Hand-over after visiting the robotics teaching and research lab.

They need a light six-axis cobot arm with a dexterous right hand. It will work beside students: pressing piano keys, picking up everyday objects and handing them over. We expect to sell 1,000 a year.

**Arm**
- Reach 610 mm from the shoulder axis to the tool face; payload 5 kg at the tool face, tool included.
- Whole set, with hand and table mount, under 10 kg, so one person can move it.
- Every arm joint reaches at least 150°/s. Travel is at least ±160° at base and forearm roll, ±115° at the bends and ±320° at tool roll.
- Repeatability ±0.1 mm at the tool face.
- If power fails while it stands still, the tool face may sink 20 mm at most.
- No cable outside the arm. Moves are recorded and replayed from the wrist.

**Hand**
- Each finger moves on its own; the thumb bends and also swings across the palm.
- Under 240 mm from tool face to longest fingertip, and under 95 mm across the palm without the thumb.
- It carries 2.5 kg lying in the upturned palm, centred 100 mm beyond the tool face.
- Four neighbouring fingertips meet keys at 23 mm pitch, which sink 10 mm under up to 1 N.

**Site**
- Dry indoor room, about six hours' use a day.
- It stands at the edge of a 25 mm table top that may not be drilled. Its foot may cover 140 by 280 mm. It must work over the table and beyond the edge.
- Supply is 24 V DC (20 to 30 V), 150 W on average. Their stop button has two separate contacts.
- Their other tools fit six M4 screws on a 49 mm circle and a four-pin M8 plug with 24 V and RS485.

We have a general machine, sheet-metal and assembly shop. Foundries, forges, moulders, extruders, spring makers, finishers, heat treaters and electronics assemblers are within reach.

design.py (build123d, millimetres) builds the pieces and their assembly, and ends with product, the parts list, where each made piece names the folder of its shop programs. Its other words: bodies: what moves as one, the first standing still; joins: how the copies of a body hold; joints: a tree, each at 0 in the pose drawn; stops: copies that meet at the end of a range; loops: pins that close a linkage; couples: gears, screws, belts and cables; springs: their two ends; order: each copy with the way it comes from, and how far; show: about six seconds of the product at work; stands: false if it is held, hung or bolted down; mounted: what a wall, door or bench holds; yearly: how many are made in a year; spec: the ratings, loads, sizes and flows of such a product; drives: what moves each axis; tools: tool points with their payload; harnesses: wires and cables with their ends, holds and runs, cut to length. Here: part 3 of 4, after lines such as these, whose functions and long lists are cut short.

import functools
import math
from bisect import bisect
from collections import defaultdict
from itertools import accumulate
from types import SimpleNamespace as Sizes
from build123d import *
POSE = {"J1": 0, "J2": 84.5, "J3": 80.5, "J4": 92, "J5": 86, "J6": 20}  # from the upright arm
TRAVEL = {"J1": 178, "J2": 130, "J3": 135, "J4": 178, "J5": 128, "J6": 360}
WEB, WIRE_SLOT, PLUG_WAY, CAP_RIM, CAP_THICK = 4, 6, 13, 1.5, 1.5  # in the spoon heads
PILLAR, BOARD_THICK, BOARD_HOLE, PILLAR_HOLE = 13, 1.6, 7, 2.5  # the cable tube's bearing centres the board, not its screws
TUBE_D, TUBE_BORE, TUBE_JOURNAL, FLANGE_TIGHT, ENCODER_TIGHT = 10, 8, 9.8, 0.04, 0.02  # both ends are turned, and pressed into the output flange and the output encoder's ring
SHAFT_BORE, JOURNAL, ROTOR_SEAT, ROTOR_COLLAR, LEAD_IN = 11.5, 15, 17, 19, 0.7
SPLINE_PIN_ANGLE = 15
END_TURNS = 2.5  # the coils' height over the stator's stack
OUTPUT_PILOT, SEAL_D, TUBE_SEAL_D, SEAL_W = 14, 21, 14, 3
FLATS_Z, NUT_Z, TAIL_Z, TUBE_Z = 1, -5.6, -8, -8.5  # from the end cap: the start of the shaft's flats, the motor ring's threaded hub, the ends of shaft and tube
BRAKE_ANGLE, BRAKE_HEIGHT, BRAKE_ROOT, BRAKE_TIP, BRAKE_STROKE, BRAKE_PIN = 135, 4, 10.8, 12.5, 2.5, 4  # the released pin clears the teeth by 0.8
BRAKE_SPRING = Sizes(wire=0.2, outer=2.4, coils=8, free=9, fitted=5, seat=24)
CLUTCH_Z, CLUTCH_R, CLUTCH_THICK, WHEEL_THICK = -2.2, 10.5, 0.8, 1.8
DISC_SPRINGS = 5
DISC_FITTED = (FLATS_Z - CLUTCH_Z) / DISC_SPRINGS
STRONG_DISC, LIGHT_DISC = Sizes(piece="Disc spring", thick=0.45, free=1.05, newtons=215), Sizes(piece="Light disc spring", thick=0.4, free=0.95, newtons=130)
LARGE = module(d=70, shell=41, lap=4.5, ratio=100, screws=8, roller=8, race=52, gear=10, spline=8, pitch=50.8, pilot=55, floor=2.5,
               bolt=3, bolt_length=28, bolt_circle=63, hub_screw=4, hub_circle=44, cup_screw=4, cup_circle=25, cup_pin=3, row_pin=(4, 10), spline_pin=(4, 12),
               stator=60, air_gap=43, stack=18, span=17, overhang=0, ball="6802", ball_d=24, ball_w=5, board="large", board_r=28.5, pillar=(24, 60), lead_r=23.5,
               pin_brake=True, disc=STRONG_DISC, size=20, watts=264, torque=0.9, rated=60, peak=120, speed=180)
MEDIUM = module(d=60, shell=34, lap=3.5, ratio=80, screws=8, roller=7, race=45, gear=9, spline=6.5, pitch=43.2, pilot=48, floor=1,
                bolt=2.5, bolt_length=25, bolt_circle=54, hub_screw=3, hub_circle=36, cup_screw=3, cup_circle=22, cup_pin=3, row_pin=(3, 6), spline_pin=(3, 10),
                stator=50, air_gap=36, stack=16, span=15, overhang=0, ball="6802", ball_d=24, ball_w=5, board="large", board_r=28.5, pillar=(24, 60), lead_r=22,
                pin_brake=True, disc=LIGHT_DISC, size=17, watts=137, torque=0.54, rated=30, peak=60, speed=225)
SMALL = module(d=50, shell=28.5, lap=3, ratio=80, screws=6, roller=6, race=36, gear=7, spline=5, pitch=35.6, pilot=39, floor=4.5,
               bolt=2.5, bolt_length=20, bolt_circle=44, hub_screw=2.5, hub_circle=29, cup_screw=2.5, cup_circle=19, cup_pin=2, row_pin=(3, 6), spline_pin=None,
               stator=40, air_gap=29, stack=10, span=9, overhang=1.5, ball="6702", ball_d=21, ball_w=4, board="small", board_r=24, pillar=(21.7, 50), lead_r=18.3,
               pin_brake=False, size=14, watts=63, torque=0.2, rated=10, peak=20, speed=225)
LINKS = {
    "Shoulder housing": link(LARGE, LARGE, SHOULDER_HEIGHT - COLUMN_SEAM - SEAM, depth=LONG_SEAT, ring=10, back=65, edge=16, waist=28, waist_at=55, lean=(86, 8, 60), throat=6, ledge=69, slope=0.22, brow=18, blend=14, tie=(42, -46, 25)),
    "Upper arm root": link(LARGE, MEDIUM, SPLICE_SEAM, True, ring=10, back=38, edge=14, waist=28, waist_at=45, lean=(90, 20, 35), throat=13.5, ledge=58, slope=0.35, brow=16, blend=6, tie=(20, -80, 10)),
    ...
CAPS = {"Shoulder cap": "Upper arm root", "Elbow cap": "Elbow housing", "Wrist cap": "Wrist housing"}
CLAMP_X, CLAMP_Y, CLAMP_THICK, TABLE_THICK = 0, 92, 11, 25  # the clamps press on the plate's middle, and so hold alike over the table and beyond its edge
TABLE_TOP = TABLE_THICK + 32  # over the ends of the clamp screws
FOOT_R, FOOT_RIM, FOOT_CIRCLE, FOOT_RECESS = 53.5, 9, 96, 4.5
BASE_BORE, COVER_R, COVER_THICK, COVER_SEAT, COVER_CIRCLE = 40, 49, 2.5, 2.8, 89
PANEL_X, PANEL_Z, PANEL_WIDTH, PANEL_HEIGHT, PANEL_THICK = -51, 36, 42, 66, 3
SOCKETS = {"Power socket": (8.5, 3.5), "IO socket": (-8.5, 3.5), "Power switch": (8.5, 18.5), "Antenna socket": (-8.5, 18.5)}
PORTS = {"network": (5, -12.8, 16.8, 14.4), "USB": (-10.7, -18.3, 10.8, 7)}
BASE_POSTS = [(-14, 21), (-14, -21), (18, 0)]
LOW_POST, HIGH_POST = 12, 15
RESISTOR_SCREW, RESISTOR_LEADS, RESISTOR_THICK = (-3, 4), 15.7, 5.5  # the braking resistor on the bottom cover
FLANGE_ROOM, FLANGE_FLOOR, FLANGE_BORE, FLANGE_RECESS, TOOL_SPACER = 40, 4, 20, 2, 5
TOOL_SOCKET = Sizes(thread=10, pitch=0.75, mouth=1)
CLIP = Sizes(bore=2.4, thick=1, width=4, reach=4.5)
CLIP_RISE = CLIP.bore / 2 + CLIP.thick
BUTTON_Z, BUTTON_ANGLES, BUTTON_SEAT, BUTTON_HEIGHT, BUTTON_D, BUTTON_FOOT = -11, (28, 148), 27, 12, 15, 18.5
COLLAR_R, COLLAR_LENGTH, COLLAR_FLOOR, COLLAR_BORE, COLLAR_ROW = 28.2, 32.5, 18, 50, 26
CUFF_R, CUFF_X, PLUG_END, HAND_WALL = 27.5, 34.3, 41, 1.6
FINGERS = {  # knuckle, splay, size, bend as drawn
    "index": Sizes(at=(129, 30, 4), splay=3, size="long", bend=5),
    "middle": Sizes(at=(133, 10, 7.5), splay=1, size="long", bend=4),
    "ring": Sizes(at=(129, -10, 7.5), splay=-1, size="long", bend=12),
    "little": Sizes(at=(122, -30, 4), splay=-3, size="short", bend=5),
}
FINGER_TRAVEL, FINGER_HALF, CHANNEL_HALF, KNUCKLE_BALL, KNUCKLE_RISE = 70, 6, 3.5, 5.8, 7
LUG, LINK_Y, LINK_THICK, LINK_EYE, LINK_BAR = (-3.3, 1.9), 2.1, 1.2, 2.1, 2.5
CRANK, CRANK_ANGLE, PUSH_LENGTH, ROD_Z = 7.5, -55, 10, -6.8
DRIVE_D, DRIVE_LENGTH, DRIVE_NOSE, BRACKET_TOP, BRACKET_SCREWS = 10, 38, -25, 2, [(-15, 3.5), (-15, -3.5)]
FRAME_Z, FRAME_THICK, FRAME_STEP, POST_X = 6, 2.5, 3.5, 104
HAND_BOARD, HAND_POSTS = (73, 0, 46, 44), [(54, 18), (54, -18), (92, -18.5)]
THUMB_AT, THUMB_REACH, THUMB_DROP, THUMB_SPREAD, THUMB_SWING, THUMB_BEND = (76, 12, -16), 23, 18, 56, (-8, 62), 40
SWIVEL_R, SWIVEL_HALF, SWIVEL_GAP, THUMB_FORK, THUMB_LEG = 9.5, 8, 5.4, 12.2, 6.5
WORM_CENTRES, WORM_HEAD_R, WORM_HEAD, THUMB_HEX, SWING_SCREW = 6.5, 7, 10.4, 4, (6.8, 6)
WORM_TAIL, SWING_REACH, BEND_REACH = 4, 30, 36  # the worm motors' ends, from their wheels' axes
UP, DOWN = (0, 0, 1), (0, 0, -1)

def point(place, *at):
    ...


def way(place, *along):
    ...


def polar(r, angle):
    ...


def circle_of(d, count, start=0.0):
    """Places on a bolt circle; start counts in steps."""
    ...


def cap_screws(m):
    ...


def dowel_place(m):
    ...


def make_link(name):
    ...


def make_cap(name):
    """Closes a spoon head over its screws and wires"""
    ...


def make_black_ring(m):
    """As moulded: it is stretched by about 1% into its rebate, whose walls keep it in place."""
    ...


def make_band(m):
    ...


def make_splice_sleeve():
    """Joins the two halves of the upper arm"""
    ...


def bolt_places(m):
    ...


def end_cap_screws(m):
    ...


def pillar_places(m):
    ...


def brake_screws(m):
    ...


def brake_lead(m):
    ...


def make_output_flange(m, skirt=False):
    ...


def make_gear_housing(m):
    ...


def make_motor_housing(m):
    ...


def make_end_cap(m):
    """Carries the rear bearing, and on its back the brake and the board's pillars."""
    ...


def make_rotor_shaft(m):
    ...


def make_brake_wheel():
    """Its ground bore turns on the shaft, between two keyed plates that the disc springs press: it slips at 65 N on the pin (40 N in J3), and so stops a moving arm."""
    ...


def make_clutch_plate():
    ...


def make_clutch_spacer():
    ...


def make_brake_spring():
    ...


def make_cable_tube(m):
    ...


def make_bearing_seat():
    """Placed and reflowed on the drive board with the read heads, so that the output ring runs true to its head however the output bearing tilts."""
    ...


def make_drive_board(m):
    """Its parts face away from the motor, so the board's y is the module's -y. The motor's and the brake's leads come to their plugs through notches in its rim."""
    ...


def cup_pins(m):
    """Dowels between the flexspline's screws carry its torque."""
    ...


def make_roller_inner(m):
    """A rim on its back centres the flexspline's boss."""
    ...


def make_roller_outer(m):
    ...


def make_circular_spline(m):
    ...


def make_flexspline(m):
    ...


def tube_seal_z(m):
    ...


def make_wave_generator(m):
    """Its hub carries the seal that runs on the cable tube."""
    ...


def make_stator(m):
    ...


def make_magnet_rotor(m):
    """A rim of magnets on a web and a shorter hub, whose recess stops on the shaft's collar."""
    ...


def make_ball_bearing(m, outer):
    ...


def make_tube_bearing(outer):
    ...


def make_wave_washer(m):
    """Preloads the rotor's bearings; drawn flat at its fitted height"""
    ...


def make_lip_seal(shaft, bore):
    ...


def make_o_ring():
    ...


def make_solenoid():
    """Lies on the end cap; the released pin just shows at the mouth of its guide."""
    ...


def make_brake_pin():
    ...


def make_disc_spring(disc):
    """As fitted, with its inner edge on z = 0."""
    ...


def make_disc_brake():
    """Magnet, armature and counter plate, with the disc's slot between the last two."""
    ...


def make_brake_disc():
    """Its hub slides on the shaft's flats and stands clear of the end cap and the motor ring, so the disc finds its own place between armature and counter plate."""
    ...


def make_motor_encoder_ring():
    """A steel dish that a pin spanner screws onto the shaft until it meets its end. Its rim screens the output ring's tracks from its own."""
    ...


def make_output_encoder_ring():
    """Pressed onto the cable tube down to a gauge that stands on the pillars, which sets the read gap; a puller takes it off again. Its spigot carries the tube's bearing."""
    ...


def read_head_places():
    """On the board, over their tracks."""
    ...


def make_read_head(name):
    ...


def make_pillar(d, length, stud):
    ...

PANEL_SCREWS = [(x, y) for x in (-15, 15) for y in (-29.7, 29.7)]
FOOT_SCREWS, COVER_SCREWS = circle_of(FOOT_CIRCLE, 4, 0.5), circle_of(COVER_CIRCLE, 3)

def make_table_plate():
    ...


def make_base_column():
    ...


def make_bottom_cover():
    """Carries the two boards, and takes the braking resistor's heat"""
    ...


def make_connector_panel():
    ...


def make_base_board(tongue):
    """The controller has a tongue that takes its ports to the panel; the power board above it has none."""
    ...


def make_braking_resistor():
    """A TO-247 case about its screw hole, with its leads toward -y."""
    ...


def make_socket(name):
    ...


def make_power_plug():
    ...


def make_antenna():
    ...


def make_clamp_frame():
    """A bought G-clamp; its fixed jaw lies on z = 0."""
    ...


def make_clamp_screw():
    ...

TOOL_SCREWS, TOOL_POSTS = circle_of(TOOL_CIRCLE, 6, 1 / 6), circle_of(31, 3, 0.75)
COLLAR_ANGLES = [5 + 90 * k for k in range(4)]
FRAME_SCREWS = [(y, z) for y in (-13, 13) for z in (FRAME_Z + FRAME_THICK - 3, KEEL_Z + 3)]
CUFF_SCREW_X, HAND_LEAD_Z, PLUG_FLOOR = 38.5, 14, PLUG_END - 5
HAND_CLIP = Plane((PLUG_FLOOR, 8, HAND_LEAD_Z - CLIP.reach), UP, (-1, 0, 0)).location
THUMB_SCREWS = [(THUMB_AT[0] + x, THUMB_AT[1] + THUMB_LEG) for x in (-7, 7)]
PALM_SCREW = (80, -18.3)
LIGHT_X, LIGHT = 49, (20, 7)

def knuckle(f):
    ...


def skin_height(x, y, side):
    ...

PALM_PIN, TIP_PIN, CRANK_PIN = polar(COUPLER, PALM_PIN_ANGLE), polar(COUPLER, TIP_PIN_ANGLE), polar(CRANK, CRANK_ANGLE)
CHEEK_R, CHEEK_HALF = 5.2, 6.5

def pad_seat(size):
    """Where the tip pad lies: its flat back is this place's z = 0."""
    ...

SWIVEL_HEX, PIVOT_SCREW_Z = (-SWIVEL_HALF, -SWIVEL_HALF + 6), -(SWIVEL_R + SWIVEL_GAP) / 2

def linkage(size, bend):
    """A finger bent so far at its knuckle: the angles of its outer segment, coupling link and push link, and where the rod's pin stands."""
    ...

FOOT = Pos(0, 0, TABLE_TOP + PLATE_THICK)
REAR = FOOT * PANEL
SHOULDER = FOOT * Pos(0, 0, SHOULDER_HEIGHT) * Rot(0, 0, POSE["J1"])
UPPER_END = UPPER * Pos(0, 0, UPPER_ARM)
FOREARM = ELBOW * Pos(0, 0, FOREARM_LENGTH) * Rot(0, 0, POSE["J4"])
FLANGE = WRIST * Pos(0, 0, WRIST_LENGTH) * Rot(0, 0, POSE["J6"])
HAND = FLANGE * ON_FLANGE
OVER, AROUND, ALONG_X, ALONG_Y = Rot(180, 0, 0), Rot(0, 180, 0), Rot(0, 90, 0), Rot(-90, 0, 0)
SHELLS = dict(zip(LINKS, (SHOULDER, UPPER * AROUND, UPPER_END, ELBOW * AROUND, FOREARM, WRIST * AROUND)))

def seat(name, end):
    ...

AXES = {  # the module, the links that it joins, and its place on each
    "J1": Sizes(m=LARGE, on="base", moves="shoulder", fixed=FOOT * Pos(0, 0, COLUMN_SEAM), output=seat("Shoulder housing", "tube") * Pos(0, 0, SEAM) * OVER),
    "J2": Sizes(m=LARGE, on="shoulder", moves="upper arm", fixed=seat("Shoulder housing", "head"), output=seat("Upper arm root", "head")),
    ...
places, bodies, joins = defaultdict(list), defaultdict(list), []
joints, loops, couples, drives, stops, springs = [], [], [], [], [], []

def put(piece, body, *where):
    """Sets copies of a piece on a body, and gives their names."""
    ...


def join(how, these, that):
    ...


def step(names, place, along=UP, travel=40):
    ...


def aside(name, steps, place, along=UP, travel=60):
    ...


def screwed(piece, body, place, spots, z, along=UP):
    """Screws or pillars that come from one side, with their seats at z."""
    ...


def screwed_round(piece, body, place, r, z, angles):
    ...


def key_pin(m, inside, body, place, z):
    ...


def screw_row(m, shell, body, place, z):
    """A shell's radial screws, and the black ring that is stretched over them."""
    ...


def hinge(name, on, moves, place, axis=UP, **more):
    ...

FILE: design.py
def joint_module(name, shell):
    """Builds one module on the bench, and lists its joint, gearing and drive."""
    a = AXES[name]
    m, on, out, rotor, at, n = a.m, a.on, a.moves, f"{name} rotor", a.fixed, a.m.name
    back = at * Pos(0, 0, m.z_cap)
    housing, shaft, cap = put(f"Motor housing {n}", on, at), put(f"Rotor shaft {n}", rotor, at), put(f"End cap {n}", on, at)
    a.stator, magnets = join("glue", put(f"Stator {n}", on, at), housing), join("glue", put(f"Magnet rotor {n}", rotor, at), shaft)
    front, rear = [put(f"Bearing {m.ball} outer", on, at * Pos(0, 0, z - m.ball_w)) + join("press", put(f"Bearing {m.ball} inner", rotor, at * Pos(0, 0, z - m.ball_w)), shaft)
                   for z in (m.z_ball, m.z_rear)]
    join("glue", front[:1], housing)
    generator, cup = join("glue", put(f"Wave generator {n}", rotor, at), shaft), put(f"Flexspline {n}", out, a.output)
    a.flange = flange = put("Shoulder flange" if name == "J1" else f"Output flange {n}", out, a.output)
    gear_housing, inner_ring = put(f"Gear housing {n}", on, at), put(f"Crossed roller inner {n}", out, a.output)
    tube = join("press", put(f"Cable tube {n}", out, a.output), flange)
    steps = step(housing, at) + step(join("press", put("Lip seal", on, at * Pos(0, 0, m.z_seal)), housing), at)
    steps += step(a.stator, at, DOWN) + aside(rotor, step(shaft, at) + step(magnets, at) + step(front, at) + step(rear, at, DOWN), at, DOWN)
    steps += step(put(f"Wave washer {m.ball_d}", on, back * Pos(0, 0, 1.5)), at, DOWN) + step(cap, at, DOWN)
    steps += screwed("Screw M2x6", on, at, end_cap_screws(m), m.z_cap, DOWN)
    steps += step(generator, at) + step(join("press", put("Tube seal", rotor, at * Pos(0, 0, tube_seal_z(m))), generator), at)
    steps += step(put(f"Circular spline {n}", on, at), at)
    if m.spline_pin:
        pin = put(f"Diamond pin {m.spline_pin[0]}", on, at * Rot(0, 0, SPLINE_PIN_ANGLE) * Pos(m.bolt_circle / 2, 0, m.z_spline - m.spline_pin[1] / 2))
        steps += aside(f"{name} gear housing", step(gear_housing, at) + step(join("press", pin, gear_housing), at, DOWN), at)
    else:
        steps += step(gear_housing, at)
    dowels = join("press", put(f"Dowel {m.cup_pin}x6", out, *[a.output * Pos(x, y, m.z_gear - 2) for x, y in cup_pins(m)]), inner_ring)
    steps += aside(f"{name} output bearing", step(put(f"Crossed roller outer {n}", on, at) + inner_ring, at) + step(dowels, at, DOWN) + step(cup, at, DOWN)
                   + screwed(f"Screw M{m.cup_screw}x{8 if m is LARGE else 6}", out, a.output, circle_of(m.cup_circle, m.screws), m.z_gear - 2, DOWN), at)
    steps += screwed(f"Screw M{m.bolt}x{m.bolt_length}", on, at, bolt_places(m), m.roller / 2 - m.bolt - 0.1)
    steps += aside(f"{name} output", step(flange, at) + [{"put": put("O-ring", out, a.output), "in_place": "opened"}] + step(tube, at, DOWN), at, UP, 90)
    steps += screwed(f"Screw M{m.hub_screw}x8", out, a.output, circle_of(m.hub_circle, m.screws), m.front - m.hub_screw - 0.2)
    if m.pin_brake:
        brake = back * Rot(0, 0, BRAKE_ANGLE)
        line = brake * Pos(0, 0, -BRAKE_HEIGHT) * ALONG_X
        layer = lambda piece, z=0.0: put(piece, rotor, back * Pos(0, 0, z))
        wheel, a.brake = layer("Brake wheel", CLUTCH_Z - CLUTCH_THICK - WHEEL_THICK), put("Brake solenoid", on, brake)
        discs = [put(m.disc.piece, rotor, back * Pos(0, 0, FLATS_Z - DISC_FITTED * (k + k % 2)) * (Pos() if k % 2 else OVER)) for k in range(DISC_SPRINGS)]
        clutch = [layer("Clutch spacer"), *discs, layer("Clutch plate", CLUTCH_Z - CLUTCH_THICK), wheel, layer("Clutch plate", CLUTCH_Z - 2 * CLUTCH_THICK - WHEEL_THICK)]
        pin, spring = put("Brake pin", f"{name} brake pin", line), put("Brake spring", on, line * Pos(0, 0, BRAKE_SPRING.seat - BRAKE_SPRING.fitted))
        steps += [s for copy in clutch for s in step(copy, at, DOWN)] + aside(f"{name} brake", step(a.brake, at) + step(spring, line, DOWN) + step(pin, line, DOWN), at, DOWN)
        steps += screwed("Screw M2x4", on, back, brake_screws(m), -1.5, DOWN)
        # Drawn released. The coil gets 16 W for 50 ms to pull in, and 1 W to hold
        hinge(f"{name} brake", on, f"{name} brake pin", line * Pos(0, 0, BRAKE_SPRING.seat), DOWN, type="slide", range=[0, BRAKE_STROKE])
        stops.extend([{"joint": f"{name} brake", "at": 0, "between": pin + a.brake}, {"joint": f"{name} brake", "at": BRAKE_STROKE, "between": pin + wheel}])
        springs.append({"copy": spring[0], "from": [on, point(line, 0, 0, BRAKE_SPRING.seat)], "to": [f"{name} brake pin", point(line, 0, 0, BRAKE_SPRING.seat - BRAKE_SPRING.fitted)]})
        drives.append({"joint": f"{name} brake", "by": a.brake + pin, "rated": 1.2, "peak": 3, "speed": 100})
    else:
        a.brake = put("Disc brake", on, back)
        steps += step(a.brake + put("Brake disc", rotor, back), at, DOWN) + screwed("Screw M2x8", on, back, brake_screws(m), -1.5, DOWN)
    output_ring = join("press", put("Output encoder ring", out, back), tube)
    tube_bearing = put("Bearing 6700 outer", on, back) + join("press", put("Bearing 6700 inner", out, back), output_ring)
    steps += step(put("Motor encoder ring", rotor, back), at, DOWN) + aside(f"{name} output ring", step(output_ring, at) + step(tube_bearing, at, DOWN), at, DOWN)
    steps += screwed("Board pillar" if m.pin_brake else "Wrist board pillar", on, back, pillar_places(m), 0, DOWN)
    a.face = face = at * Pos(0, 0, m.z_board) * OVER
    a.board = put(f"Drive board {m.board}", on, face)
    heads = [copy for head, xy in read_head_places().items() for copy in put(head, on, face * Pos(*xy))]
    heads += put("Bearing seat", on, back)
    a.grommet = join("press", put(f"Grommet {4 if m is LARGE else 2.4}", on, face), a.board)
    steps += aside(f"{name} drive", step(a.board, at) + step(join("solder", heads, a.board), at) + [{"put": a.grommet, "in_place": "opened"}], at, DOWN)
    steps += screwed("Screw M2x6", on, at, pillar_places(m), m.z_board - BOARD_THICK, DOWN)
    hinge(name, on, out, a.output, DOWN if name in ("J2", "J3", "J5") else UP, range=[-TRAVEL[name] - POSE[name], TRAVEL[name] - POSE[name]])
    hinge(rotor, on, rotor, at * Pos(0, 0, m.z_stack), DOWN if name in ("J2", "J3", "J5") else UP)
    couples.append({"follows": rotor, "drive": name, "ratio": -m.ratio, "between": generator + cup, "unit": True})
    drives.append({"joint": name, "by": a.stator + magnets, "rated": m.rated, "peak": m.peak, "speed": m.speed, "brake": True})
    return aside(f"{name} module", steps + key_pin(m, gear_housing, on, at, m.fixed_row), at, UP, 90) + screw_row(m, shell, on, at, m.fixed_row)


def white_band(m, body, place, shell):
    return step(join("glue", put(f"White band {m.name}", body, place), [f"{shell}-1"]), place)


def roll_joint(name, shell):
    a = AXES[name]
    return joint_module(name, shell) + white_band(a.m, a.on, a.fixed, shell)


def barrel_link(name, axis):
    a = AXES[axis]
    row = a.moves, a.output, a.m.moving_row
    return key_pin(a.m, a.flange, *row) + step(put(name, a.moves, SHELLS[name]), a.output) + screw_row(a.m, name, *row)


def spoon_link(name, axis):
    a = AXES[axis]
    dowel = join("press", put("Dowel 3x10", a.moves, a.output * Pos(*dowel_place(a.m), a.m.front - 6.5)), a.flange)
    return (step(dowel, a.output) + step(put(name, a.moves, SHELLS[name]), a.output)
            + screwed(f"Screw M{a.m.hub_screw}x{14 if a.m is SMALL else 16}", a.moves, a.output, circle_of(a.m.hub_circle, a.m.screws, 0.5), a.m.front + WEB))


def joint_cap(name, axis):
    a = AXES[axis]
    return step(put(name, a.moves, a.output), a.output) + screwed(f"Countersunk screw M2x{2 * ((LINKS[CAPS[name]].top - a.m.front - 1) // 2):g}", a.moves, a.output, cap_screws(a.m), LINKS[CAPS[name]].top - 0.51)


def base_steps():
    steps = step(put("Base column", "base", FOOT), FOOT)
    low, high = COVER_SEAT + LOW_POST, COVER_SEAT + LOW_POST + BOARD_THICK + HIGH_POST
    stack = step(put("Bottom cover", "base", FOOT * Pos(0, 0, COVER_SEAT - COVER_THICK)), FOOT) + screwed("Low post", "base", FOOT, BASE_POSTS, COVER_SEAT)
    stack += step(put("Braking resistor", "base", FOOT * Pos(*RESISTOR_SCREW, COVER_SEAT)), FOOT) + screwed("Screw M2.5x8", "base", FOOT, [RESISTOR_SCREW], COVER_SEAT + RESISTOR_THICK)
    stack += step(put("Controller board", "base", FOOT * Pos(0, 0, low)), FOOT) + screwed("High post", "base", FOOT, BASE_POSTS, low + BOARD_THICK)
    stack += step(put("Power board", "base", FOOT * Pos(0, 0, high)), FOOT) + screwed("Screw M2.5x6", "base", FOOT, BASE_POSTS, high + BOARD_THICK)
    steps += [{"group": "controller", "steps": stack}, {"put": ["@controller"], "path": [[0, 0, -COVER_SEAT - 0.1], [16, 0, 0], [0, 0, -60]]}]
    steps += screwed("Countersunk screw M2.5x8", "base", FOOT, COVER_SCREWS, COVER_SEAT - COVER_THICK, DOWN)
    panel = step(put("Connector panel", "base", REAR), REAR) + [s for name, at in SOCKETS.items() for s in screwed(name, "base", REAR, [at], PANEL_THICK)]
    steps += aside("panel", panel, REAR) + screwed("Panel screw", "base", REAR, PANEL_SCREWS, PANEL_THICK) + screwed("Antenna", "base", REAR, [SOCKETS["Antenna socket"]], PANEL_THICK)
    steps = step(put("Table plate", "base", Pos(0, 0, TABLE_TOP)), FOOT) + aside("base", steps, FOOT) + screwed("Screw M5x16", "base", FOOT, FOOT_SCREWS, FOOT_RIM)
    for y in (-CLAMP_Y, CLAMP_Y):
        at = FOOT * Pos(CLAMP_X, y, 0)
        steps += step(put("Clamp frame", "base", at) + put("Clamp screw", "base", at), FOOT, (-1, 0, 0), 95)
    return steps + step(join("press", put("Power plug", "base", REAR * Pos(*SOCKETS["Power socket"], PANEL_THICK)), ["Power socket-1"]), REAR)


TOOL_BOARD = FLANGE * Pos(0, 0, -FLANGE_FLOOR - TOOL_SPACER) * OVER
TOOL_CLIP = Pos(0, -TOOL_POSTS[0][1], BOARD_THICK) * Rot(0, 0, 90)  # on the tool board, under its first screw


def clipped(place, screw):
    return step(put("Cable clip", "hand", place), place) + screwed(screw, "hand", place, [(0, 0)], 2 * CLIP.thick)


def flange_steps():
    flange = put("Tool flange", "hand", FLANGE)
    board, z = put("Tool board", "hand", TOOL_BOARD), -FLANGE_FLOOR - TOOL_SPACER
    steps = step(flange, FLANGE) + step(put("Long spacer", "hand", *[FLANGE * Pos(x, y, z) for x, y in TOOL_POSTS]), FLANGE, DOWN)
    steps += aside("tool board", step(board, FLANGE) + step(join("solder", put("Tool socket", "hand", FLANGE), board), FLANGE), FLANGE, DOWN) + step(put("Socket nut", "hand", FLANGE), FLANGE)
    steps += screwed("Screw M2x10", "hand", FLANGE, TOOL_POSTS[1:], z - BOARD_THICK, DOWN) + clipped(TOOL_BOARD * TOOL_CLIP, "Screw M2x12")
    for name, angle in zip(("Teach button", "Replay button"), BUTTON_ANGLES):
        at = FLANGE * Rot(0, 0, angle) * Pos(BUTTON_SEAT, 0, BUTTON_Z) * ALONG_X
        boss = join("glue", put("Button boss", "hand", at), flange)
        steps += step(boss, at) + screwed(name, "hand", at, [(0, 0)], BUTTON_HEIGHT)
    row = "hand", AXES["J6"].output, SMALL.moving_row
    return key_pin(SMALL, AXES["J6"].flange, *row) + aside("tool flange", steps, FLANGE) + screw_row(SMALL, "Tool flange", *row)

def finger_steps(name):
    """A finger with its bracket and drive, as one unit."""
    f = FINGERS[name]
    k, root, side = linkage(f.size, f.bend), HAND * knuckle(f), (0, 1, 0)
    pivot = lambda xz, angle: root * Pos(xz[0], 0, xz[1]) * Rot(0, angle, 0)
    inner, outer, coupler, rod, push = pivot((0, 0), f.bend), pivot(k.joint, k.tip), pivot(PALM_PIN, k.link), pivot((k.rod, ROD_Z), 0), pivot((k.rod, ROD_Z), k.push)
    tip_pin, crank_pin = outer * Pos(TIP_PIN[0], 0, TIP_PIN[1]), inner * Pos(CRANK_PIN[0], 0, CRANK_PIN[1])
    pinned = lambda piece, body, at, y, into: step(join("press", put(piece, body, at * Pos(0, y, 0) * ALONG_Y), into), root, side)
    b = {part: f"{name} {part}" for part in ("inner segment", "outer segment", "coupling link", "rod", "push link")}
    bracket, drive = put("Knuckle bracket", "hand", root), put("Finger drive", "hand", root * Pos(DRIVE_NOSE, 0, ROD_Z) * ALONG_X) + put("Drive rod", b["rod"], rod)
    proximal, distal = put(f"Inner segment {f.size}", b["inner segment"], inner), put(f"Outer segment {f.size}", b["outer segment"], outer)
    steps = step(bracket, root) + step(drive, root, (-1, 0, 0)) + pinned("Dowel 2x6", "hand", coupler, -2.7, bracket)
    steps += step(put("Push link", b["push link"], push * Pos(0, -LINK_THICK / 2, 0) * ALONG_Y), root, DOWN) + pinned("Dowel 2x5", b["rod"], rod, -2.5, drive[1:])
    tip = step(distal, outer) + step(join("glue", put("Tip pad", b["outer segment"], outer * pad_seat(f.size)), distal), outer * pad_seat(f.size), DOWN)
    tip += pinned("Dowel 2x6", b["outer segment"], tip_pin, -2.7, distal) + step(put(f"Coupling link {f.size}", b["coupling link"], coupler * Pos(0, LINK_Y, 0) * ALONG_Y), root, side)
    steps += aside(f"{name} tip", tip, root, side) + step(proximal, inner, (-0.25, 0, 1))
    steps += pinned("Dowel 3x12", b["inner segment"], inner, -FINGER_HALF, proximal) + pinned("Dowel 2x12", b["inner segment"], crank_pin, -FINGER_HALF, proximal)
    steps += step(put("Joint pin", b["inner segment"], outer * Pos(0, -CHEEK_HALF, 0) * ALONG_Y), root, (0, -1, 0))
    steps += screwed("Joint screw", b["inner segment"], outer * ALONG_Y, [(0, 0)], CHEEK_HALF)
    hinge(f"{name} finger", "hand", b["rod"], rod, (-1, 0, 0), type="slide", range=[round(k.rod - linkage(f.size, bend).rod, 2) for bend in (0, FINGER_TRAVEL)])
    hinge(f"{name} knuckle", "hand", b["inner segment"], inner, side)
    hinge(f"{name} middle joint", b["inner segment"], b["outer segment"], outer, side)
    hinge(f"{name} coupling pin", "hand", b["coupling link"], coupler, side)
    hinge(f"{name} rod pin", b["rod"], b["push link"], push, side)
    loops.append({"between": [b["push link"], b["inner segment"]], "at": point(crank_pin, 0, 0, 0), "axis": way(root, *side)})
    loops.append({"between": [b["coupling link"], b["outer segment"]], "at": point(tip_pin, 0, LINK_Y, 0), "axis": way(root, *side)})
    drives.append({"joint": f"{name} finger", "by": drive, "rated": 70, "peak": 150, "speed": 15, "brake": True})  # no brake but a self-locking screw
    return aside(f"{name} finger", steps, root, DOWN) + screwed("Screw M2x6", "hand", root, BRACKET_SCREWS, BRACKET_TOP + FRAME_THICK)


THUMB_AXIS = HAND * Pos(*THUMB_AT)
SWIVEL = THUMB_AXIS * Rot(-THUMB_DROP, 0, 0)
THUMB_PIVOT = SWIVEL * Pos(0, THUMB_REACH, 0) * Rot(0, 0, THUMB_SPREAD)


def thumb_steps():
    bracket, swivel = put("Thumb bracket", "hand", THUMB_AXIS), put("Thumb swivel", "thumb swivel", SWIVEL)
    swing = put("Swing motor", "hand", THUMB_AXIS) + join("glue", put("Swing shaft", "thumb swivel", SWIVEL * Plane.YZ.location), swivel)
    pivot, digit = SWIVEL * Pos(0, THUMB_REACH, 0), THUMB_PIVOT * Pos(0, WORM_CENTRES, 0)
    bend = put("Bend motor", "thumb", THUMB_PIVOT) + put("Bend shaft", "thumb swivel", pivot)
    bone = join("glue", put("Thumb bone", "thumb", digit * ALONG_X), bend)
    steps = step(bracket, HAND) + step(swivel, HAND, DOWN) + step(swing, HAND, (-1, 0, 0))
    steps += screwed("Screw M2.5x14", "hand", THUMB_AXIS * Pos(0, *SWING_SCREW) * ALONG_X, [(0, 0)], -THUMB_FORK - WORM_HEAD, DOWN)
    steps += step(join("press", put("Dowel 4x12", "hand", THUMB_AXIS * Pos(THUMB_FORK - 12, 0, 0) * ALONG_X), bracket), HAND, (1, 0, 0))
    thumb = step(bend, SWIVEL, (0, 1, 0)) + step(put("Thumb pin", "thumb swivel", pivot), SWIVEL, DOWN)
    thumb += screwed("Set screw M2.5x3", "thumb swivel", SWIVEL * Pos(0, 0, PIVOT_SCREW_Z) * ALONG_Y, [(0, 0)], THUMB_REACH + THUMB_HEX / 2 + 3)
    thumb += step(bone, digit, (1, 0, 0)) + step(join("glue", put("Thumb skin", "thumb", digit), bone), digit, (1, 0, 0), 60)
    hinge("thumb swing", "hand", "thumb swivel", SWIVEL, (-1, 0, 0), range=THUMB_SWING)
    hinge("thumb bend", "thumb swivel", "thumb", THUMB_PIVOT, DOWN, range=[0, THUMB_BEND], after={"thumb swing": 50})
    drives.append({"joint": "thumb swing", "by": swing, "rated": 0.45, "peak": 1.1, "speed": 107, "brake": True})  # no brake but a self-locking worm
    drives.append({"joint": "thumb bend", "by": bend[::-1], "rated": 0.45, "peak": 1.1, "speed": 70, "brake": True})  # no brake but a self-locking worm
    return aside("thumb drive", steps, HAND, DOWN) + screwed("Countersunk screw M2.5x8", "hand", HAND, THUMB_SCREWS, FRAME_Z + FRAME_THICK), thumb


def hand_steps():
    top = FRAME_Z + FRAME_THICK
    thumb_drive, thumb = thumb_steps()
    steps = step(put("Palm frame", "hand", HAND), HAND) + [s for name in FINGERS for s in finger_steps(name)] + thumb_drive
    steps += screwed("Palm post", "hand", HAND, [PALM_SCREW], FRAME_Z, DOWN)
    steps += step(put("Spacer", "hand", *[HAND * Pos(x, y, top) for x, y in HAND_POSTS]), HAND) + step(put("Hand board", "hand", HAND * Pos(0, 0, top + 2)), HAND)
    steps += screwed("Screw M2x6", "hand", HAND, HAND_POSTS, top + 2 + BOARD_THICK)
    steps += step(put("Wrist plug", "hand", FLANGE), FLANGE, DOWN) + screwed("Screw M3x10", "hand", FLANGE, [(-y, -z) for y, z in FRAME_SCREWS], PLUG_FLOOR, DOWN)
    steps += clipped(HAND * HAND_CLIP, "Screw M2x6")
    cover = put("Back cover", "hand", HAND)
    steps += step(cover, HAND) + step(join("glue", put("Light window", "hand", HAND * Pos(LIGHT_X, 0, skin_height(LIGHT_X, 0, 1) + 0.3)), cover), HAND)
    steps += screwed("Cover screw", "hand", HAND, [(POST_X, 0)], FRAME_Z + FRAME_STEP, DOWN)
    steps += step(put("Palm cover", "hand", HAND), HAND, DOWN)
    steps += screwed("Screw M2x6", "hand", HAND, [PALM_SCREW], FRAME_Z - 21.5, DOWN)
    for side in (1, -1):
        steps += screwed("Countersunk screw M2x6", "hand", HAND, [(CUFF_SCREW_X, 0)], skin_height(CUFF_SCREW_X, 0, side) - 0.11 * side, UP if side > 0 else DOWN)
    collar = step(put("Wrist collar", "hand", FLANGE), FLANGE) + screwed("Collar bolt", "hand", FLANGE, TOOL_SCREWS, COLLAR_FLOOR)
    return collar + aside("hand", steps + thumb, FLANGE) + screwed_round("Countersunk screw M2.5x8", "hand", FLANGE, COLLAR_R - 0.15, COLLAR_ROW, [-a for a in COLLAR_ANGLES])


def splice_steps():
    at = seat("Upper arm root", "tube")
    sleeve = put("Splice sleeve", "upper arm", at)
    near, far = ("upper arm", at, MEDIUM.fixed_row), ("upper arm", at * Rot(0, 0, 180), MEDIUM.moving_row)
    steps = aside("splice", step(sleeve, at) + key_pin(MEDIUM, sleeve, *near), at) + screw_row(MEDIUM, "Upper arm root", *near) + white_band(MEDIUM, "upper arm", at, "Upper arm root")
    return steps + key_pin(MEDIUM, sleeve, *far) + step(put("Upper arm end", "upper arm", UPPER_END), at) + screw_row(MEDIUM, "Upper arm end", *far)


order = [*base_steps(), *roll_joint("J1", "Base column"), *barrel_link("Shoulder housing", "J1"),
         *joint_module("J2", "Shoulder housing"), *spoon_link("Upper arm root", "J2"), *splice_steps(),
         *joint_module("J3", "Upper arm end"), *spoon_link("Elbow housing", "J3"), *roll_joint("J4", "Elbow housing"), *barrel_link("Forearm housing", "J4"),
         *joint_module("J5", "Forearm housing"), *spoon_link("Wrist housing", "J5"), *roll_joint("J6", "Wrist housing"), *flange_steps(),
         *joint_cap("Shoulder cap", "J2"), *joint_cap("Elbow cap", "J3"), *joint_cap("Wrist cap", "J5"), *hand_steps()]


# ---------------------------------------------------------------- wiring

# Rails
#   24 V in      bench supply of 20 to 30 V; 6.3 A typical. The controller shares out 12 A without end, which is one large joint at its full rating, and 25 A for under a second
#   24 V bus     behind a 16 A slow fuse, an ideal diode and the two stop transistors; three AWG20 a pole as far as J3, then a 6.3 A slow fuse, AWG20 to J4 and AWG22 to the tool board;
#                the diode keeps braking power from the supply, and from 31.7 V a chopper with its own 6.3 A fuse puts up to 450 W of it into a resistor on the bottom cover
#   24 V logic   0.3 A, through the panel's switch to the controller; it stays on in a stop
#   24 V tool    1.9 A with all six drives at their current limits, and 2.3 A at 20 V; from the tool board's 3.15 A fuse through the flange's M8 socket to the hand
#   12 V         4 A, stepped down on the hand board; a finger takes 0.3 A at its rated force
#   5 V, 3.3 V   made on each board, by parts that bear 45 V or more; a drive board steps down to 5 V for its output read head, and takes its 3.3 V from that
# Loads and inputs
#   joint motors    three half bridges on the joint's drive board, by the motor leads
#   brakes          a transistor on the drive board, by the brake leads; their springs apply them
#   encoders        two read heads on the underside of each drive board; the controller keeps J6's turn in a FRAM, and its brake holds it while the arm is off
#   stop button     two contacts, each in its own loop of the supply cable, fed from 24 V. Their returns are the two PERMIT lines. Either one, broken or earthed, unlatches
#                   its stop transistor and, on every drive, blocks the bridges and drops the brake. The controller compares the two, and alone can latch them in again
#   wrist buttons   inputs of the tool board
#   hand drives     one bridge with current limit, one current input and one position input each on the hand board, by their five-wire leads

POWER, SIGNALS, PHASES, BRAKE_NETS = ["GND", "+24V"], ["CAN_H", "CAN_L", "PERMIT_1", "PERMIT_2"], ["U", "V", "W"], ["+24V", "BRAKE"]
LINK_NETS = ["+24V_LOGIC", "GND", "CAN_H", "CAN_L", "RS485_A", "RS485_B", "ENABLE_1", "SENSE_1", "CURRENT", "BUS_SENSE", "ENABLE_2", "SENSE_2", "LAMP"]
STOP_NETS, SWITCH_NETS, IO_NETS = ["LOOP_1", "LOOP_2", "PERMIT_1", "PERMIT_2"], ["+24V_PANEL", "+24V_LOGIC", "LAMP"], ["+24V_LOGIC", "RS485_A", "GND", "RS485_B"]
TOOL_BUS, TOOL_NETS = [*SIGNALS[:2], *POWER], ["+24V_TOOL", "RS485_A", "GND", "RS485_B"]
DUMP_NETS, WRIST_RAIL = ["+24V_DUMP", "DUMP"], "+24V_WRIST"
MAIN_AMPS, MAIN_FUSE, BRANCH_FUSE, TOOL_AMPS, TOOL_FUSE, TRUNK_WIRES = 12, 16, 6.3, 2.3, 3.15, 3
TRUNK_NETS = [net for net in POWER for _ in range(TRUNK_WIRES)]
DRIVE_SOCKETS = {  # the bus, the motor and the brake come by unlike plugs (kind, mouth and direction on the board); the bus goes on from wire pads round the grommet; notches: radius, angle, width
    "large": Sizes(power_in=("Nano-Fit 1x6", (-7, 15.5), 180), signal_in=("JST GH 4", (-16.1, -14.8), -90), motor=("MR30 3", (19.9, 0.7), 90), brake=("JST SH 2", (-23.8, -8.7), -88),
                   notches=[(24.8, 40, 5.5), (27, 212, 2.5)], signal_out=Sizes(at=(-17.5, 0), turn=90, pitch=3.6, count=4, hole=0.6),
                   power_out=Sizes(at=(-3, -11.7), turn=0, pitch=6, count=3, hole=2.15, nets=[WRIST_RAIL, *POWER])),
    "small": Sizes(power_in=("Nano-Fit 1x2", (-2, 16.5), 180), signal_in=("JST GH 4", (-13.6, 4), -90), motor=("Nano-Fit 1x3", (16.3, 1.4), 90), brake=("JST SH 2", (-16.5, -8), 150),
                   notches=[(21.2, 34, 4), (22.5, 194, 2.5)], signal_out=Sizes(at=(-2, 9.7), turn=0, pitch=3.6, count=4, hole=0.6),
                   power_out=Sizes(at=(0, -10.6), turn=0, pitch=4.6, count=2, hole=1.15, nets=POWER)),
}
BASE_SOCKETS = {"inlet": ((-14, -8), 180), "link": ((11, 17.5), 48), "network": ((PANEL_X - 1, -PORTS["network"][0]), 180)}
DUMP_PADS = Sizes(at=(-26, -10.3), turn=-90, pitch=4.6, count=2, hole=1.15)
RADIO, RADIO_SOCKET = (0, -14.5), (6.3, -10)
TOOL_INLET = "Nano-Fit 1x4", (2, 9.5), 0
HAND_SOCKETS = {"thumb bend": ("JST GH 6", 63, 1), "middle": ("JST SH 7", 74.5, 1), "index": ("JST SH 8", 86, 1),  # plug, x and side; no two plugs are alike
                "thumb swing": ("JST GH 5", 82, -1), "little": ("JST SH 5", 62, -1), "ring": ("JST SH 6", 71.5, -1)}
COLOURS = ["red", "black", "yellow", "green", "white", "blue", "orange", "brown", "violet", "grey", "pink", "white-red", "white-black"]
STOP_COLOURS = "orange", "violet", "white", "grey"
harnesses = []


def on_board(board, ref, **more):
    return {"board": board, "ref": ref, **more}


def on_unit(copy, by, place, at, out, row=(0, 1, 0), **more):
    return {"on": copy, "by": by, "at": point(place, *at), "out": way(place, *out), "row": way(place, *row), **more}


def led(place, *points):
    return [point(place, *p) for p in points]


def wires(nets, size, amps, colours=COLOURS):
    return [(net, f"{size} {colour}", amps) for net, colour in zip(nets, colours)]


def power_wires(amps, gauge=20):
    """The trunk has three wires a pole, which bear more twist than one thick one."""
    count = TRUNK_WIRES if amps > BRANCH_FUSE else 1
    return [wire for wire in wires(POWER, f"AWG{gauge} PTFE flex", amps / count, ("black", "red")) for _ in range(count)]


def signal_wires(nets, gauge=28):
    return wires(nets, f"AWG{gauge} PTFE flex", 0.05, ("yellow", "green", "white", "grey"))


def pin_to_pin(a, b, cores, skip=0):
    return [[net, f"{a}.{k}", f"{b}.{k + skip}", size, amps] for k, (net, size, amps) in enumerate(cores, 1)]


def harness(name, after, a, b, via, cores, cover=None, **more):
    """One run from end a to end b, pin to pin."""
    harnesses.append({"name": name, "after": after, "ends": {"a": a, "b": b}, "runs": [{"via": ["a", *via, "b"], **({"cover": cover} if cover else {})}],
                      "wires": pin_to_pin("a", "b", cores), **more})


def tied(shell):
    horn = SHELLS[shell] * LINKS[shell].tie
    return {"tie": f"{shell}-1", "after": f"{shell}-1", "at": point(horn, 3.5 if LINKS[shell].spoon else -3.5, 0, 0), "along": way(horn, *UP)}


def in_clip(copy, place, **more):
    return {"by": copy, "at": point(place, CLIP.reach, 0, CLIP_RISE), "along": way(place, 0, -1, 0), **more}


def bus_harness(name, axis, power, ends, holds, runs, signals, skip=0):
    """A drive board's pigtail: soldered to it on the bench, and threaded through its grommet and the cable tube. The crimped contacts at its far end then snap into their housings."""
    a = AXES[axis]
    s, soldered = DRIVE_SOCKETS[a.m.board], functools.partial(on_board, a.board[0], by="solder", out=way(a.face, *UP))
    source = dict(zip(POWER, (POWER[0], WRIST_RAIL if a.m is MEDIUM else POWER[1])))
    arch = lambda end, x, y: [end, round(math.hypot(x, y) + 9), *led(a.face, (x / 2, y / 2, 7.5)), "grommet"]
    power = [[net if net == source[net] else f"{source[net]}>{net}", f"power out.{s.power_out.nets.index(source[net]) + 1}", *rest] for net, _, *rest in pin_to_pin("power out", "power in", power, skip)]
    harnesses.append({"name": name, "after": a.grommet[0], "ends": {"power out": soldered("J5"), "signals out": soldered("J6"), **{k: dict(end, fitted_in_place=True) for k, end in ends.items()}},
                      "holds": {"grommet": {"by": a.grommet[0], "at": point(a.face, 0, 0, BOARD_THICK / 2), "along": way(a.face, *DOWN)}, **holds},
                      "runs": [arch("power out", *s.power_out.at), arch("signals out", *s.signal_out.at), *runs], "wires": power + signals})


def power_inlet(axis):
    return on_board(AXES[axis].board[0], "J1", amps=8)


def through(axis, length, *onward):
    """The stretch that moves. Its wires lie loose, so that each twists by itself: AWG20 bears 2500 degrees a metre, where J1's tube alone asks 2280, and AWG22 3000, where J4's asks 2890."""
    a = AXES[axis]
    return ["grommet", length, *led(a.output, (0, 0, a.m.z_cap), (0, 0, a.m.front - 3)), *onward]


def coiled(place, *points):
    """Points given by radius, angle and height."""
    return led(place, *[(*polar(r, angle), z) for r, angle, z in points])


def joint_harness(start, end, shells, power, moving, fixed):
    """From one drive past the ties in these shells to the next. A loop behind that board lets it be plugged outside the shell's mouth."""
    a = AXES[end]
    r, angle, far, near, bend = (21, -90, 60, 21, [(-19, -10, 7), (-23, 0, 6), (-22, 10, 4.5)]) if a.m.board == "large" else (16, -120, 41, 20, [(-17, -4, 6), (-19, 7, 5.5)])
    fork = a.face * Rot(0, 0, angle) * Pos(r, 0, 6.3)
    bus_harness(f"{start} to {end}", start, power, {"power in": power_inlet(end), "signals in": on_board(a.board[0], "J2")},
                {**{hold: tied(shell) for hold, shell in zip(("tie", "second tie"), shells)}, "fork": {"at": point(fork, 0, 0, 0), "along": way(fork, 0, -1, 0)}},
                [through(start, *moving, "tie"), {"via": ["tie", *fixed, "fork"], "cover": "twisted"}, ["fork", far, *led(a.face, *bend), "power in"], {"via": ["fork", near, "signals in"], "cover": "twisted"}],
                pin_to_pin("signals out", "signals in", signal_wires(SIGNALS)))


def base_wiring():
    behind = lambda name, shift=0.0, pitch=2: on_unit(f"{name}-1", "solder", REAR * Pos(*SOCKETS[name]), (0, shift, PANEL_THICK - 10), DOWN, (1, 0, 0), pitch=pitch)
    power, plug = functools.partial(on_board, "Power board-1"), REAR * Pos(*SOCKETS["Power socket"], PANEL_THICK + 26)
    harness("Supply cable", "Power plug-1", on_unit("Power socket-1", "push-pull 6", plug, (0, 0, 0), UP, drawn="Power plug-1", amps=16, mm2=1.5),
            {"by": "open", "at": point(plug, 0, -46, 44), "out": way(plug, 0, 1, 0)}, [74, *led(plug, (0, -13, 31))], [],
            cables=[{"kind": "6x0.25 cable", "d": 8, "from": "a", "to": "b",
                     "cores": [["GND", "1", "1", "blue 1.5 mm2", MAIN_AMPS], ["+24V_IN", "2", "2", "brown 1.5 mm2", MAIN_AMPS],
                               *([net, str(k), str(k), colour, 0.01] for k, (net, colour) in enumerate(zip(STOP_NETS, STOP_COLOURS), 3))]}])
    harness("Inlet", "@controller", behind("Power socket", -2.2, 4), power("J1"), [70, *led(FOOT, (-33, -11, 38), (-26, -9, 46), (-33, -3, 52), (-39, -1, 45), (-33, -5, 38))],
            wires(["GND", "+24V_IN"], "AWG16 PTFE", MAIN_AMPS, ("black", "red")))
    harness("Stop loop", "@controller", behind("Power socket", 2.5), power("J3"), [85, *led(FOOT, (-34, -15, 45), (-15, -14, 46), (-2, -8, 48), (-6, 2, 52), (-14, 3, 50))],
            wires(STOP_NETS, "AWG28 PTFE", 0.01, STOP_COLOURS))
    harness("Switch", "@controller", behind("Power switch"), power("J4"), [80, *led(FOOT, (-28, -10, 56), (-8, -10, 55), (-2, -2, 56), (-12, 8, 56), (-17, 12, 50))],
            wires(SWITCH_NETS, "AWG26 PTFE", 0.3, ("red", "orange", "grey")))
    harness("IO", "@controller", behind("IO socket"), power("J5", keyed="it is plugged on the bench, before J1 comes"), [70, *led(FOOT, (-33, 13, 42), (-25, 23, 46), (-19, 19, 54), (-24, 7, 53))],
            wires(IO_NETS, "AWG28 PTFE", 0.1, ("red", "white", "black", "blue")), "twisted")
    link = FOOT * Pos(*BASE_SOCKETS["link"][0]) * Rot(0, 0, BASE_SOCKETS["link"][1])
    harness("Board link", "Power board-1", on_board("Controller board-1", "J1"), power("J6"), [30, *led(link, (12.5, 0, 26))], wires(LINK_NETS, "AWG30 PTFE", 0.2))
    harness("Braking resistor", "Power board-1", on_unit("Braking resistor-1", "solder", FOOT * Pos(*RESISTOR_SCREW, COVER_SEAT), (0, -RESISTOR_LEADS, 2.2), (0, -1, 0), (1, 0, 0), pitch=10),
            power("J7", by="solder", out=DOWN), [66, *led(FOOT, (-5, -24, 6), (-15, -30, 9), (-24, -26, 17), (-26, -17, 23))], wires(DUMP_NETS, "AWG20 PTFE", BRANCH_FUSE, ("red", "brown")))
    harness("Antenna", "Controller board-1", on_unit("Antenna socket-1", "lead", REAR * Pos(*SOCKETS["Antenna socket"]), (0, 0, PANEL_THICK - 10), DOWN),
            on_unit("Controller board-1", "U.FL", FOOT, (*RADIO_SOCKET, COVER_SEAT + LOW_POST + BOARD_THICK + 2.9), UP, (1, 0, 0), exit=way(FOOT * Rot(-15, 0, 0), 0, -1, 0)),
            [115, *led(FOOT, (-28, 4, 58), (-14, -14, 51), (0, -29, 44), (5, -33, 32), (6.3, -24, 23))], [], cables=[{"kind": "coax", "d": 1.13, "from": "a", "to": "b"}])
    harness("Base to J1 power", "Power board-1", power("J2", out=UP), power_inlet("J1"),
            [150, *led(FOOT, (3, 24, 58), (24, 15, 53), (27, -8, 50), (12, -25, 50), (-10, -27, 52), (-25, -21, 56), (-27, -16, 63))], power_wires(MAIN_AMPS), "twisted")
    harness("Base to J1 signals", "Power board-1", power("J8"), on_board(AXES["J1"].board[0], "J2"),
            [150, *led(FOOT, (-6, 8, 46), (6, 0, 44), (12, -12, 43), (24, -6, 42), (24, 14, 43), (8, 29, 48), (-8, 29, 57), (-15, 17, 64))], signal_wires(SIGNALS), "twisted")


def arm_wiring():
    for name, a in AXES.items():
        m = a.m
        motor_notch, brake_notch = [(r, angle, BOARD_THICK / 2) for r, angle, _ in DRIVE_SOCKETS[m.board].notches]
        harness(f"{name} motor", f"@{name} drive", on_unit(a.stator[0], "lead", a.fixed, (m.lead_r, 0, m.z_stack - m.stack - END_TURNS), DOWN, pitch=2), on_board(a.board[0], "J3", fitted_in_place=True),
                [42 if m.pin_brake else 35, *coiled(a.face, (motor_notch[0], 20, -7), motor_notch)], wires(PHASES, f"AWG{18 if m.pin_brake else 22} PTFE", round(m.watts / 24, 1), ("yellow", "green", "blue")))
        harness(f"{name} brake", f"@{name} drive", on_unit(a.brake[0], "lead", a.fixed, (*brake_lead(m), m.z_cap - 1.5), DOWN, pitch=1), on_board(a.board[0], "J4"),
                [30, *coiled(a.face, (brake_notch[0], brake_notch[1] + (-16 if m.pin_brake else 22), -5), brake_notch)], wires(BRAKE_NETS, "AWG32 PTFE", 0.1))
    behind = lambda axis, *points: coiled(AXES[axis].face, *points)
    joint_harness("J1", "J2", ["Shoulder housing"], power_wires(MAIN_AMPS), [150, *led(SHOULDER, (6, 0, -80), (26, 0, -66))], [85, *behind("J2", (38, 5, -2), (32, -25, 4), (25, -55, 6))])
    joint_harness("J2", "J3", ["Upper arm root", "Upper arm end"], power_wires(MAIN_AMPS), [161, *led(SHELLS["Upper arm root"], (31, 0, -7), (30.5, 0, -24), (29, 0, -40))],
                  [148, *led(UPPER_END, (16, 0, -95)), "second tie", 85, *behind("J3", (36, 0, -3), (30, -22, 3), (24, -52, 6))])
    joint_harness("J3", "J4", ["Elbow housing"], power_wires(BRANCH_FUSE), [137, *led(SHELLS["Elbow housing"], (29.5, 0, -7), (29, 0, -22), (27.5, 0, -35))],
                  [110, *behind("J4", (17, -35, 12), (12, -120, 14), (12, 140, 14), (14, 60, 11), (16, -20, 8.5), (16, -75, 6.3))])
    joint_harness("J4", "J5", ["Forearm housing"], power_wires(BRANCH_FUSE, 22), [108, *led(FOREARM, (4, 0, -60), (16, 0, -44))], [80, *behind("J5", (30, 5, -3), (24, -22, 3.5), (19, -50, 6), (16, -80, 6.3))])
    joint_harness("J5", "J6", ["Wrist housing"], power_wires(4.6, 22), [111, *led(SHELLS["Wrist housing"], (25, 0, -6), (24.5, 0, -18), (23.5, 0, -29))],
                  [105, *behind("J6", (17, -35, 10.5), (12, -120, 11), (12, 140, 11), (14, 60, 10), (16, -20, 8.2), (16, -75, 6.3))])
    coil = coiled(TOOL_BOARD, (5, -190, 11), (13, -120, 11.5), (17, -30, 12), (17, 60, 11), (17, 130, 10), (16, 200, 7))  # takes J6's two turns, at 2000 degrees a metre
    bus_harness("J6 to tool", "J6", power_wires(TOOL_AMPS, 22), {"power in": on_board("Tool board-1", "J1")}, {"clip": in_clip("Cable clip-1", TOOL_BOARD * TOOL_CLIP, after="@tool flange")},
                [through("J6", 182, *coil, "clip"), {"via": ["clip", 40, *coiled(TOOL_BOARD, (13, -30, 6.5), (16, 15, 6)), "power in"], "cover": "twisted"}],
                pin_to_pin("signals out", "power in", signal_wires(SIGNALS[:2], 26)), 2)
    for name, angle, ref in zip(("Teach", "Replay"), BUTTON_ANGLES, ("J3", "J4")):
        harness(f"{name} button", f"{name} button-1", on_unit(f"{name} button-1", "lead", FLANGE * Rot(0, 0, angle), (BUTTON_SEAT + 1, 0, BUTTON_Z), (-1, 0, 0), pitch=1),
                on_board("Tool board-1", ref, keyed="each lead reaches one socket"), [12], wires([name.upper(), "GND"], "AWG30 PTFE", 0.01, ("white", "black")))


def hand_drive_nets(name):
    tag = name.upper().replace(" ", "_")
    return [f"{tag}_A", f"{tag}_B", "+3V3", f"{tag}_AT", "GND"]


def hand_wiring():
    """The hand's lead is clipped to its root and lies coiled in the collar: the hand rests beside the flange while the plug is screwed in."""
    plus, minus = wires(TOOL_NETS[::2], "AWG22 PTFE flex", TOOL_AMPS, ("brown", "blue"))
    line_a, line_b = wires(TOOL_NETS[1::2], "AWG26 PTFE flex", 0.05, ("white", "black"))
    coil = coiled(FLANGE, (5, 90, 36), (12, 100, 29), (16, 160, 21), (16, 230, 17), (16, 300, 17), (16, 10, 19), (17, 80, 23), (17, 150, 28), (17, 200, 31))
    harness("Tool to hand", "Cable clip-2", on_unit("Tool socket-1", "M8 4", FLANGE, (0, 0, TOOL_SOCKET.mouth), UP), on_board("Hand board-1", "J1", fitted_in_place=True),
            [150, *coil, "clip", 21, *led(HAND, (PLUG_END - 2, 0, HAND_LEAD_Z))], [plus, line_a, minus, line_b], "twisted", holds={"clip": in_clip("Cable clip-2", HAND * HAND_CLIP)})
    ends = {name: on_unit(f"Finger drive-{k}", "lead", HAND * knuckle(f), (DRIVE_NOSE - DRIVE_LENGTH, 0, ROD_Z), (-1, 0, 0), pitch=0.8) for k, (name, f) in enumerate(FINGERS.items(), 1)}
    ends["thumb swing"] = on_unit("Swing motor-1", "lead", THUMB_AXIS, (-THUMB_FORK - WORM_HEAD / 2, -SWING_REACH, WORM_CENTRES), (0, -1, 0), (1, 0, 0), pitch=0.8)
    ends["thumb bend"] = on_unit("Bend motor-1", "lead", THUMB_PIVOT, (-WORM_TAIL, WORM_CENTRES, 0), (-1, 0, 0), UP, pitch=0.8)
    ways = {"thumb bend": [(64.5, 26, -18), (56, 24, -15), (48, 17, -13), (45, 21, -7), (50, 27, 1), (60, 30, 9)], "middle": [(62, 12, 1), (60, 21, 2.5), (68, 30, 6), (74, 29.5, 12)],
            "index": [(60, 28, -3), (61, 33, -1), (73, 35, 2), (85, 33, 9)], "thumb swing": [(61, -25, -11), (70, -31, -10), (79, -35, -2), (82, -33, 8)],
            "little": [(53, -25, -1), (54, -27, 5), (61, -29, 10)], "ring": [(58, -11, 1), (56, -18, 3), (62, -27, 4.5), (70, -31, 9)]}
    for k, (name, length) in enumerate(zip(HAND_SOCKETS, (110, 52, 54, 55, 32, 50)), 2):
        nets = hand_drive_nets(name)
        harness(f"{name.capitalize()} drive", "Hand board-1", ends[name], on_board("Hand board-1", f"J{k}"),
                [length, *led(HAND, *ways[name])], wires(nets[:2], "AWG30 PTFE", 0.6, ("red", "blue")) + wires(nets[2:], "AWG30 PTFE", 0.01, ("orange", "white", "black")))


base_wiring()
arm_wiring()
hand_wiring()


def copies(piece, part):
    return [place * part for place in places[piece]]


if __name__ == "__main__":
    assembly = Compound(children=[
        *copies("Table plate", make_table_plate()),  # Table plate
        *copies("Base column", make_base_column()),  # Base column
        *copies("Bottom cover", make_bottom_cover()),  # Bottom cover
        *copies("Connector panel", make_connector_panel()),  # Connector panel
        *copies("Power plug", make_power_plug()),  # Power plug
        *copies("Braking resistor", make_braking_resistor()),  # Braking resistor
        *copies("Clamp frame", make_clamp_frame()),  # Clamp frame
        *copies("Clamp screw", make_clamp_screw()),  # Clamp screw
        *copies("Controller board", make_base_board(tongue=True)),  # Controller board
        *copies("Power board", make_base_board(tongue=False)),  # Power board
        *copies("Low post", make_pillar(2.5, LOW_POST, COVER_THICK)),  # Low post
        *copies("High post", make_pillar(2.5, HIGH_POST, 6)),  # High post
        *copies("Power socket", make_socket("Power socket")),  # Power socket
        *copies("IO socket", make_socket("IO socket")),  # IO socket
        *copies("Power switch", make_socket("Power switch")),  # Power switch
        *copies("Antenna socket", make_socket("Antenna socket")),  # Antenna socket
        *copies("Antenna", make_antenna()),  # Antenna
        *copies("Shoulder housing", make_link("Shoulder housing")),  # Shoulder housing
        *copies("Upper arm root", make_link("Upper arm root")),  # Upper arm root
        *copies("Upper arm end", make_link("Upper arm end")),  # Upper arm end
        *copies("Elbow housing", make_link("Elbow housing")),  # Elbow housing
        *copies("Forearm housing", make_link("Forearm housing")),  # Forearm housing
        *copies("Wrist housing", make_link("Wrist housing")),  # Wrist housing
        *copies("Splice sleeve", make_splice_sleeve()),  # Splice sleeve
        *copies("Shoulder cap", make_cap("Shoulder cap")),  # Shoulder cap
        *copies("Elbow cap", make_cap("Elbow cap")),  # Elbow cap
        *copies("Wrist cap", make_cap("Wrist cap")),  # Wrist cap
        *copies("Black ring 70", make_black_ring(LARGE)),  # Black ring 70
        *copies("White band 70", make_band(LARGE)),  # White band 70
        *copies("Output flange 70", make_output_flange(LARGE)),  # Output flange 70
        *copies("Shoulder flange", make_output_flange(LARGE, skirt=True)),  # Shoulder flange
        *copies("Gear housing 70", make_gear_housing(LARGE)),  # Gear housing 70
        *copies("Motor housing 70", make_motor_housing(LARGE)),  # Motor housing 70
        *copies("End cap 70", make_end_cap(LARGE)),  # End cap 70
        *copies("Rotor shaft 70", make_rotor_shaft(LARGE)),  # Rotor shaft 70
        *copies("Cable tube 70", make_cable_tube(LARGE)),  # Cable tube 70
        *copies("Crossed roller inner 70", make_roller_inner(LARGE)),  # Crossed roller inner 70
        *copies("Crossed roller outer 70", make_roller_outer(LARGE)),  # Crossed roller outer 70
        *copies("Circular spline 70", make_circular_spline(LARGE)),  # Circular spline 70
        *copies("Flexspline 70", make_flexspline(LARGE)),  # Flexspline 70
        *copies("Wave generator 70", make_wave_generator(LARGE)),  # Wave generator 70
        *copies("Stator 70", make_stator(LARGE)),  # Stator 70
        *copies("Magnet rotor 70", make_magnet_rotor(LARGE)),  # Magnet rotor 70
        *copies("Black ring 60", make_black_ring(MEDIUM)),  # Black ring 60
        *copies("White band 60", make_band(MEDIUM)),  # White band 60
        *copies("Output flange 60", make_output_flange(MEDIUM)),  # Output flange 60
        *copies("Gear housing 60", make_gear_housing(MEDIUM)),  # Gear housing 60
        *copies("Motor housing 60", make_motor_housing(MEDIUM)),  # Motor housing 60
        *copies("End cap 60", make_end_cap(MEDIUM)),  # End cap 60
        *copies("Rotor shaft 60", make_rotor_shaft(MEDIUM)),  # Rotor shaft 60
        *copies("Cable tube 60", make_cable_tube(MEDIUM)),  # Cable tube 60
        *copies("Crossed roller inner 60", make_roller_inner(MEDIUM)),  # Crossed roller inner 60
        *copies("Crossed roller outer 60", make_roller_outer(MEDIUM)),  # Crossed roller outer 60
        *copies("Circular spline 60", make_circular_spline(MEDIUM)),  # Circular spline 60
        *copies("Flexspline 60", make_flexspline(MEDIUM)),  # Flexspline 60
        *copies("Wave generator 60", make_wave_generator(MEDIUM)),  # Wave generator 60
        *copies("Stator 60", make_stator(MEDIUM)),  # Stator 60
        *copies("Magnet rotor 60", make_magnet_rotor(MEDIUM)),  # Magnet rotor 60
        *copies("Black ring 50", make_black_ring(SMALL)),  # Black ring 50
        *copies("White band 50", make_band(SMALL)),  # White band 50
        *copies("Output flange 50", make_output_flange(SMALL)),  # Output flange 50
        *copies("Gear housing 50", make_gear_housing(SMALL)),  # Gear housing 50
        *copies("Motor housing 50", make_motor_housing(SMALL)),  # Motor housing 50
        *copies("End cap 50", make_end_cap(SMALL)),  # End cap 50
        *copies("Rotor shaft 50", make_rotor_shaft(SMALL)),  # Rotor shaft 50
        *copies("Cable tube 50", make_cable_tube(SMALL)),  # Cable tube 50
        *copies("Crossed roller inner 50", make_roller_inner(SMALL)),  # Crossed roller inner 50
        *copies("Crossed roller outer 50", make_roller_outer(SMALL)),  # Crossed roller outer 50
        *copies("Circular spline 50", make_circular_spline(SMALL)),  # Circular spline 50
        *copies("Flexspline 50", make_flexspline(SMALL)),  # Flexspline 50
        *copies("Wave generator 50", make_wave_generator(SMALL)),  # Wave generator 50
        *copies("Stator 50", make_stator(SMALL)),  # Stator 50
        *copies("Magnet rotor 50", make_magnet_rotor(SMALL)),  # Magnet rotor 50
        *copies("Bearing 6802 outer", make_ball_bearing(LARGE, outer=True)),  # Bearing 6802 outer
        *copies("Bearing 6802 inner", make_ball_bearing(LARGE, outer=False)),  # Bearing 6802 inner
        *copies("Wave washer 24", make_wave_washer(LARGE)),  # Wave washer 24

        *copies("Drive board large", make_drive_board(LARGE)),  # Drive board large
        *copies("Bearing 6702 outer", make_ball_bearing(SMALL, outer=True)),  # Bearing 6702 outer
        *copies("Bearing 6702 inner", make_ball_bearing(SMALL, outer=False)),  # Bearing 6702 inner
        *copies("Wave washer 21", make_wave_washer(SMALL)),  # Wave washer 21
        *copies("Drive board small", make_drive_board(SMALL)),  # Drive board small
        *copies("Lip seal", make_lip_seal(JOURNAL, SEAL_D)),  # Lip seal
        *copies("Tube seal", make_lip_seal(TUBE_D, TUBE_SEAL_D)),  # Tube seal
        *copies("O-ring", make_o_ring()),  # O-ring
        *copies("Brake wheel", make_brake_wheel()),  # Brake wheel
        *copies("Clutch spacer", make_clutch_spacer()),  # Clutch spacer
        *copies("Clutch plate", make_clutch_plate()),  # Clutch plate
        *copies("Disc spring", make_disc_spring(STRONG_DISC)),  # Disc spring
        *copies("Light disc spring", make_disc_spring(LIGHT_DISC)),  # Light disc spring
        *copies("Brake pin", make_brake_pin()),  # Brake pin
        *copies("Brake spring", make_brake_spring()),  # Brake spring
        *copies("Disc brake", make_disc_brake()),  # Disc brake
        *copies("Brake disc", make_brake_disc()),  # Brake disc
        *copies("Motor encoder ring", make_motor_encoder_ring()),  # Motor encoder ring
        *copies("Output encoder ring", make_output_encoder_ring()),  # Output encoder ring
        *copies("Bearing 6700 outer", make_tube_bearing(outer=True)),  # Bearing 6700 outer
        *copies("Bearing 6700 inner", make_tube_bearing(outer=False)),  # Bearing 6700 inner
        *copies("Bearing seat", make_bearing_seat()),  # Bearing seat
        *copies("Brake solenoid", make_solenoid()),  # Brake solenoid
        *copies("Motor read head", make_read_head("Motor read head")),  # Motor read head
        *copies("Output read head", make_read_head("Output read head")),  # Output read head
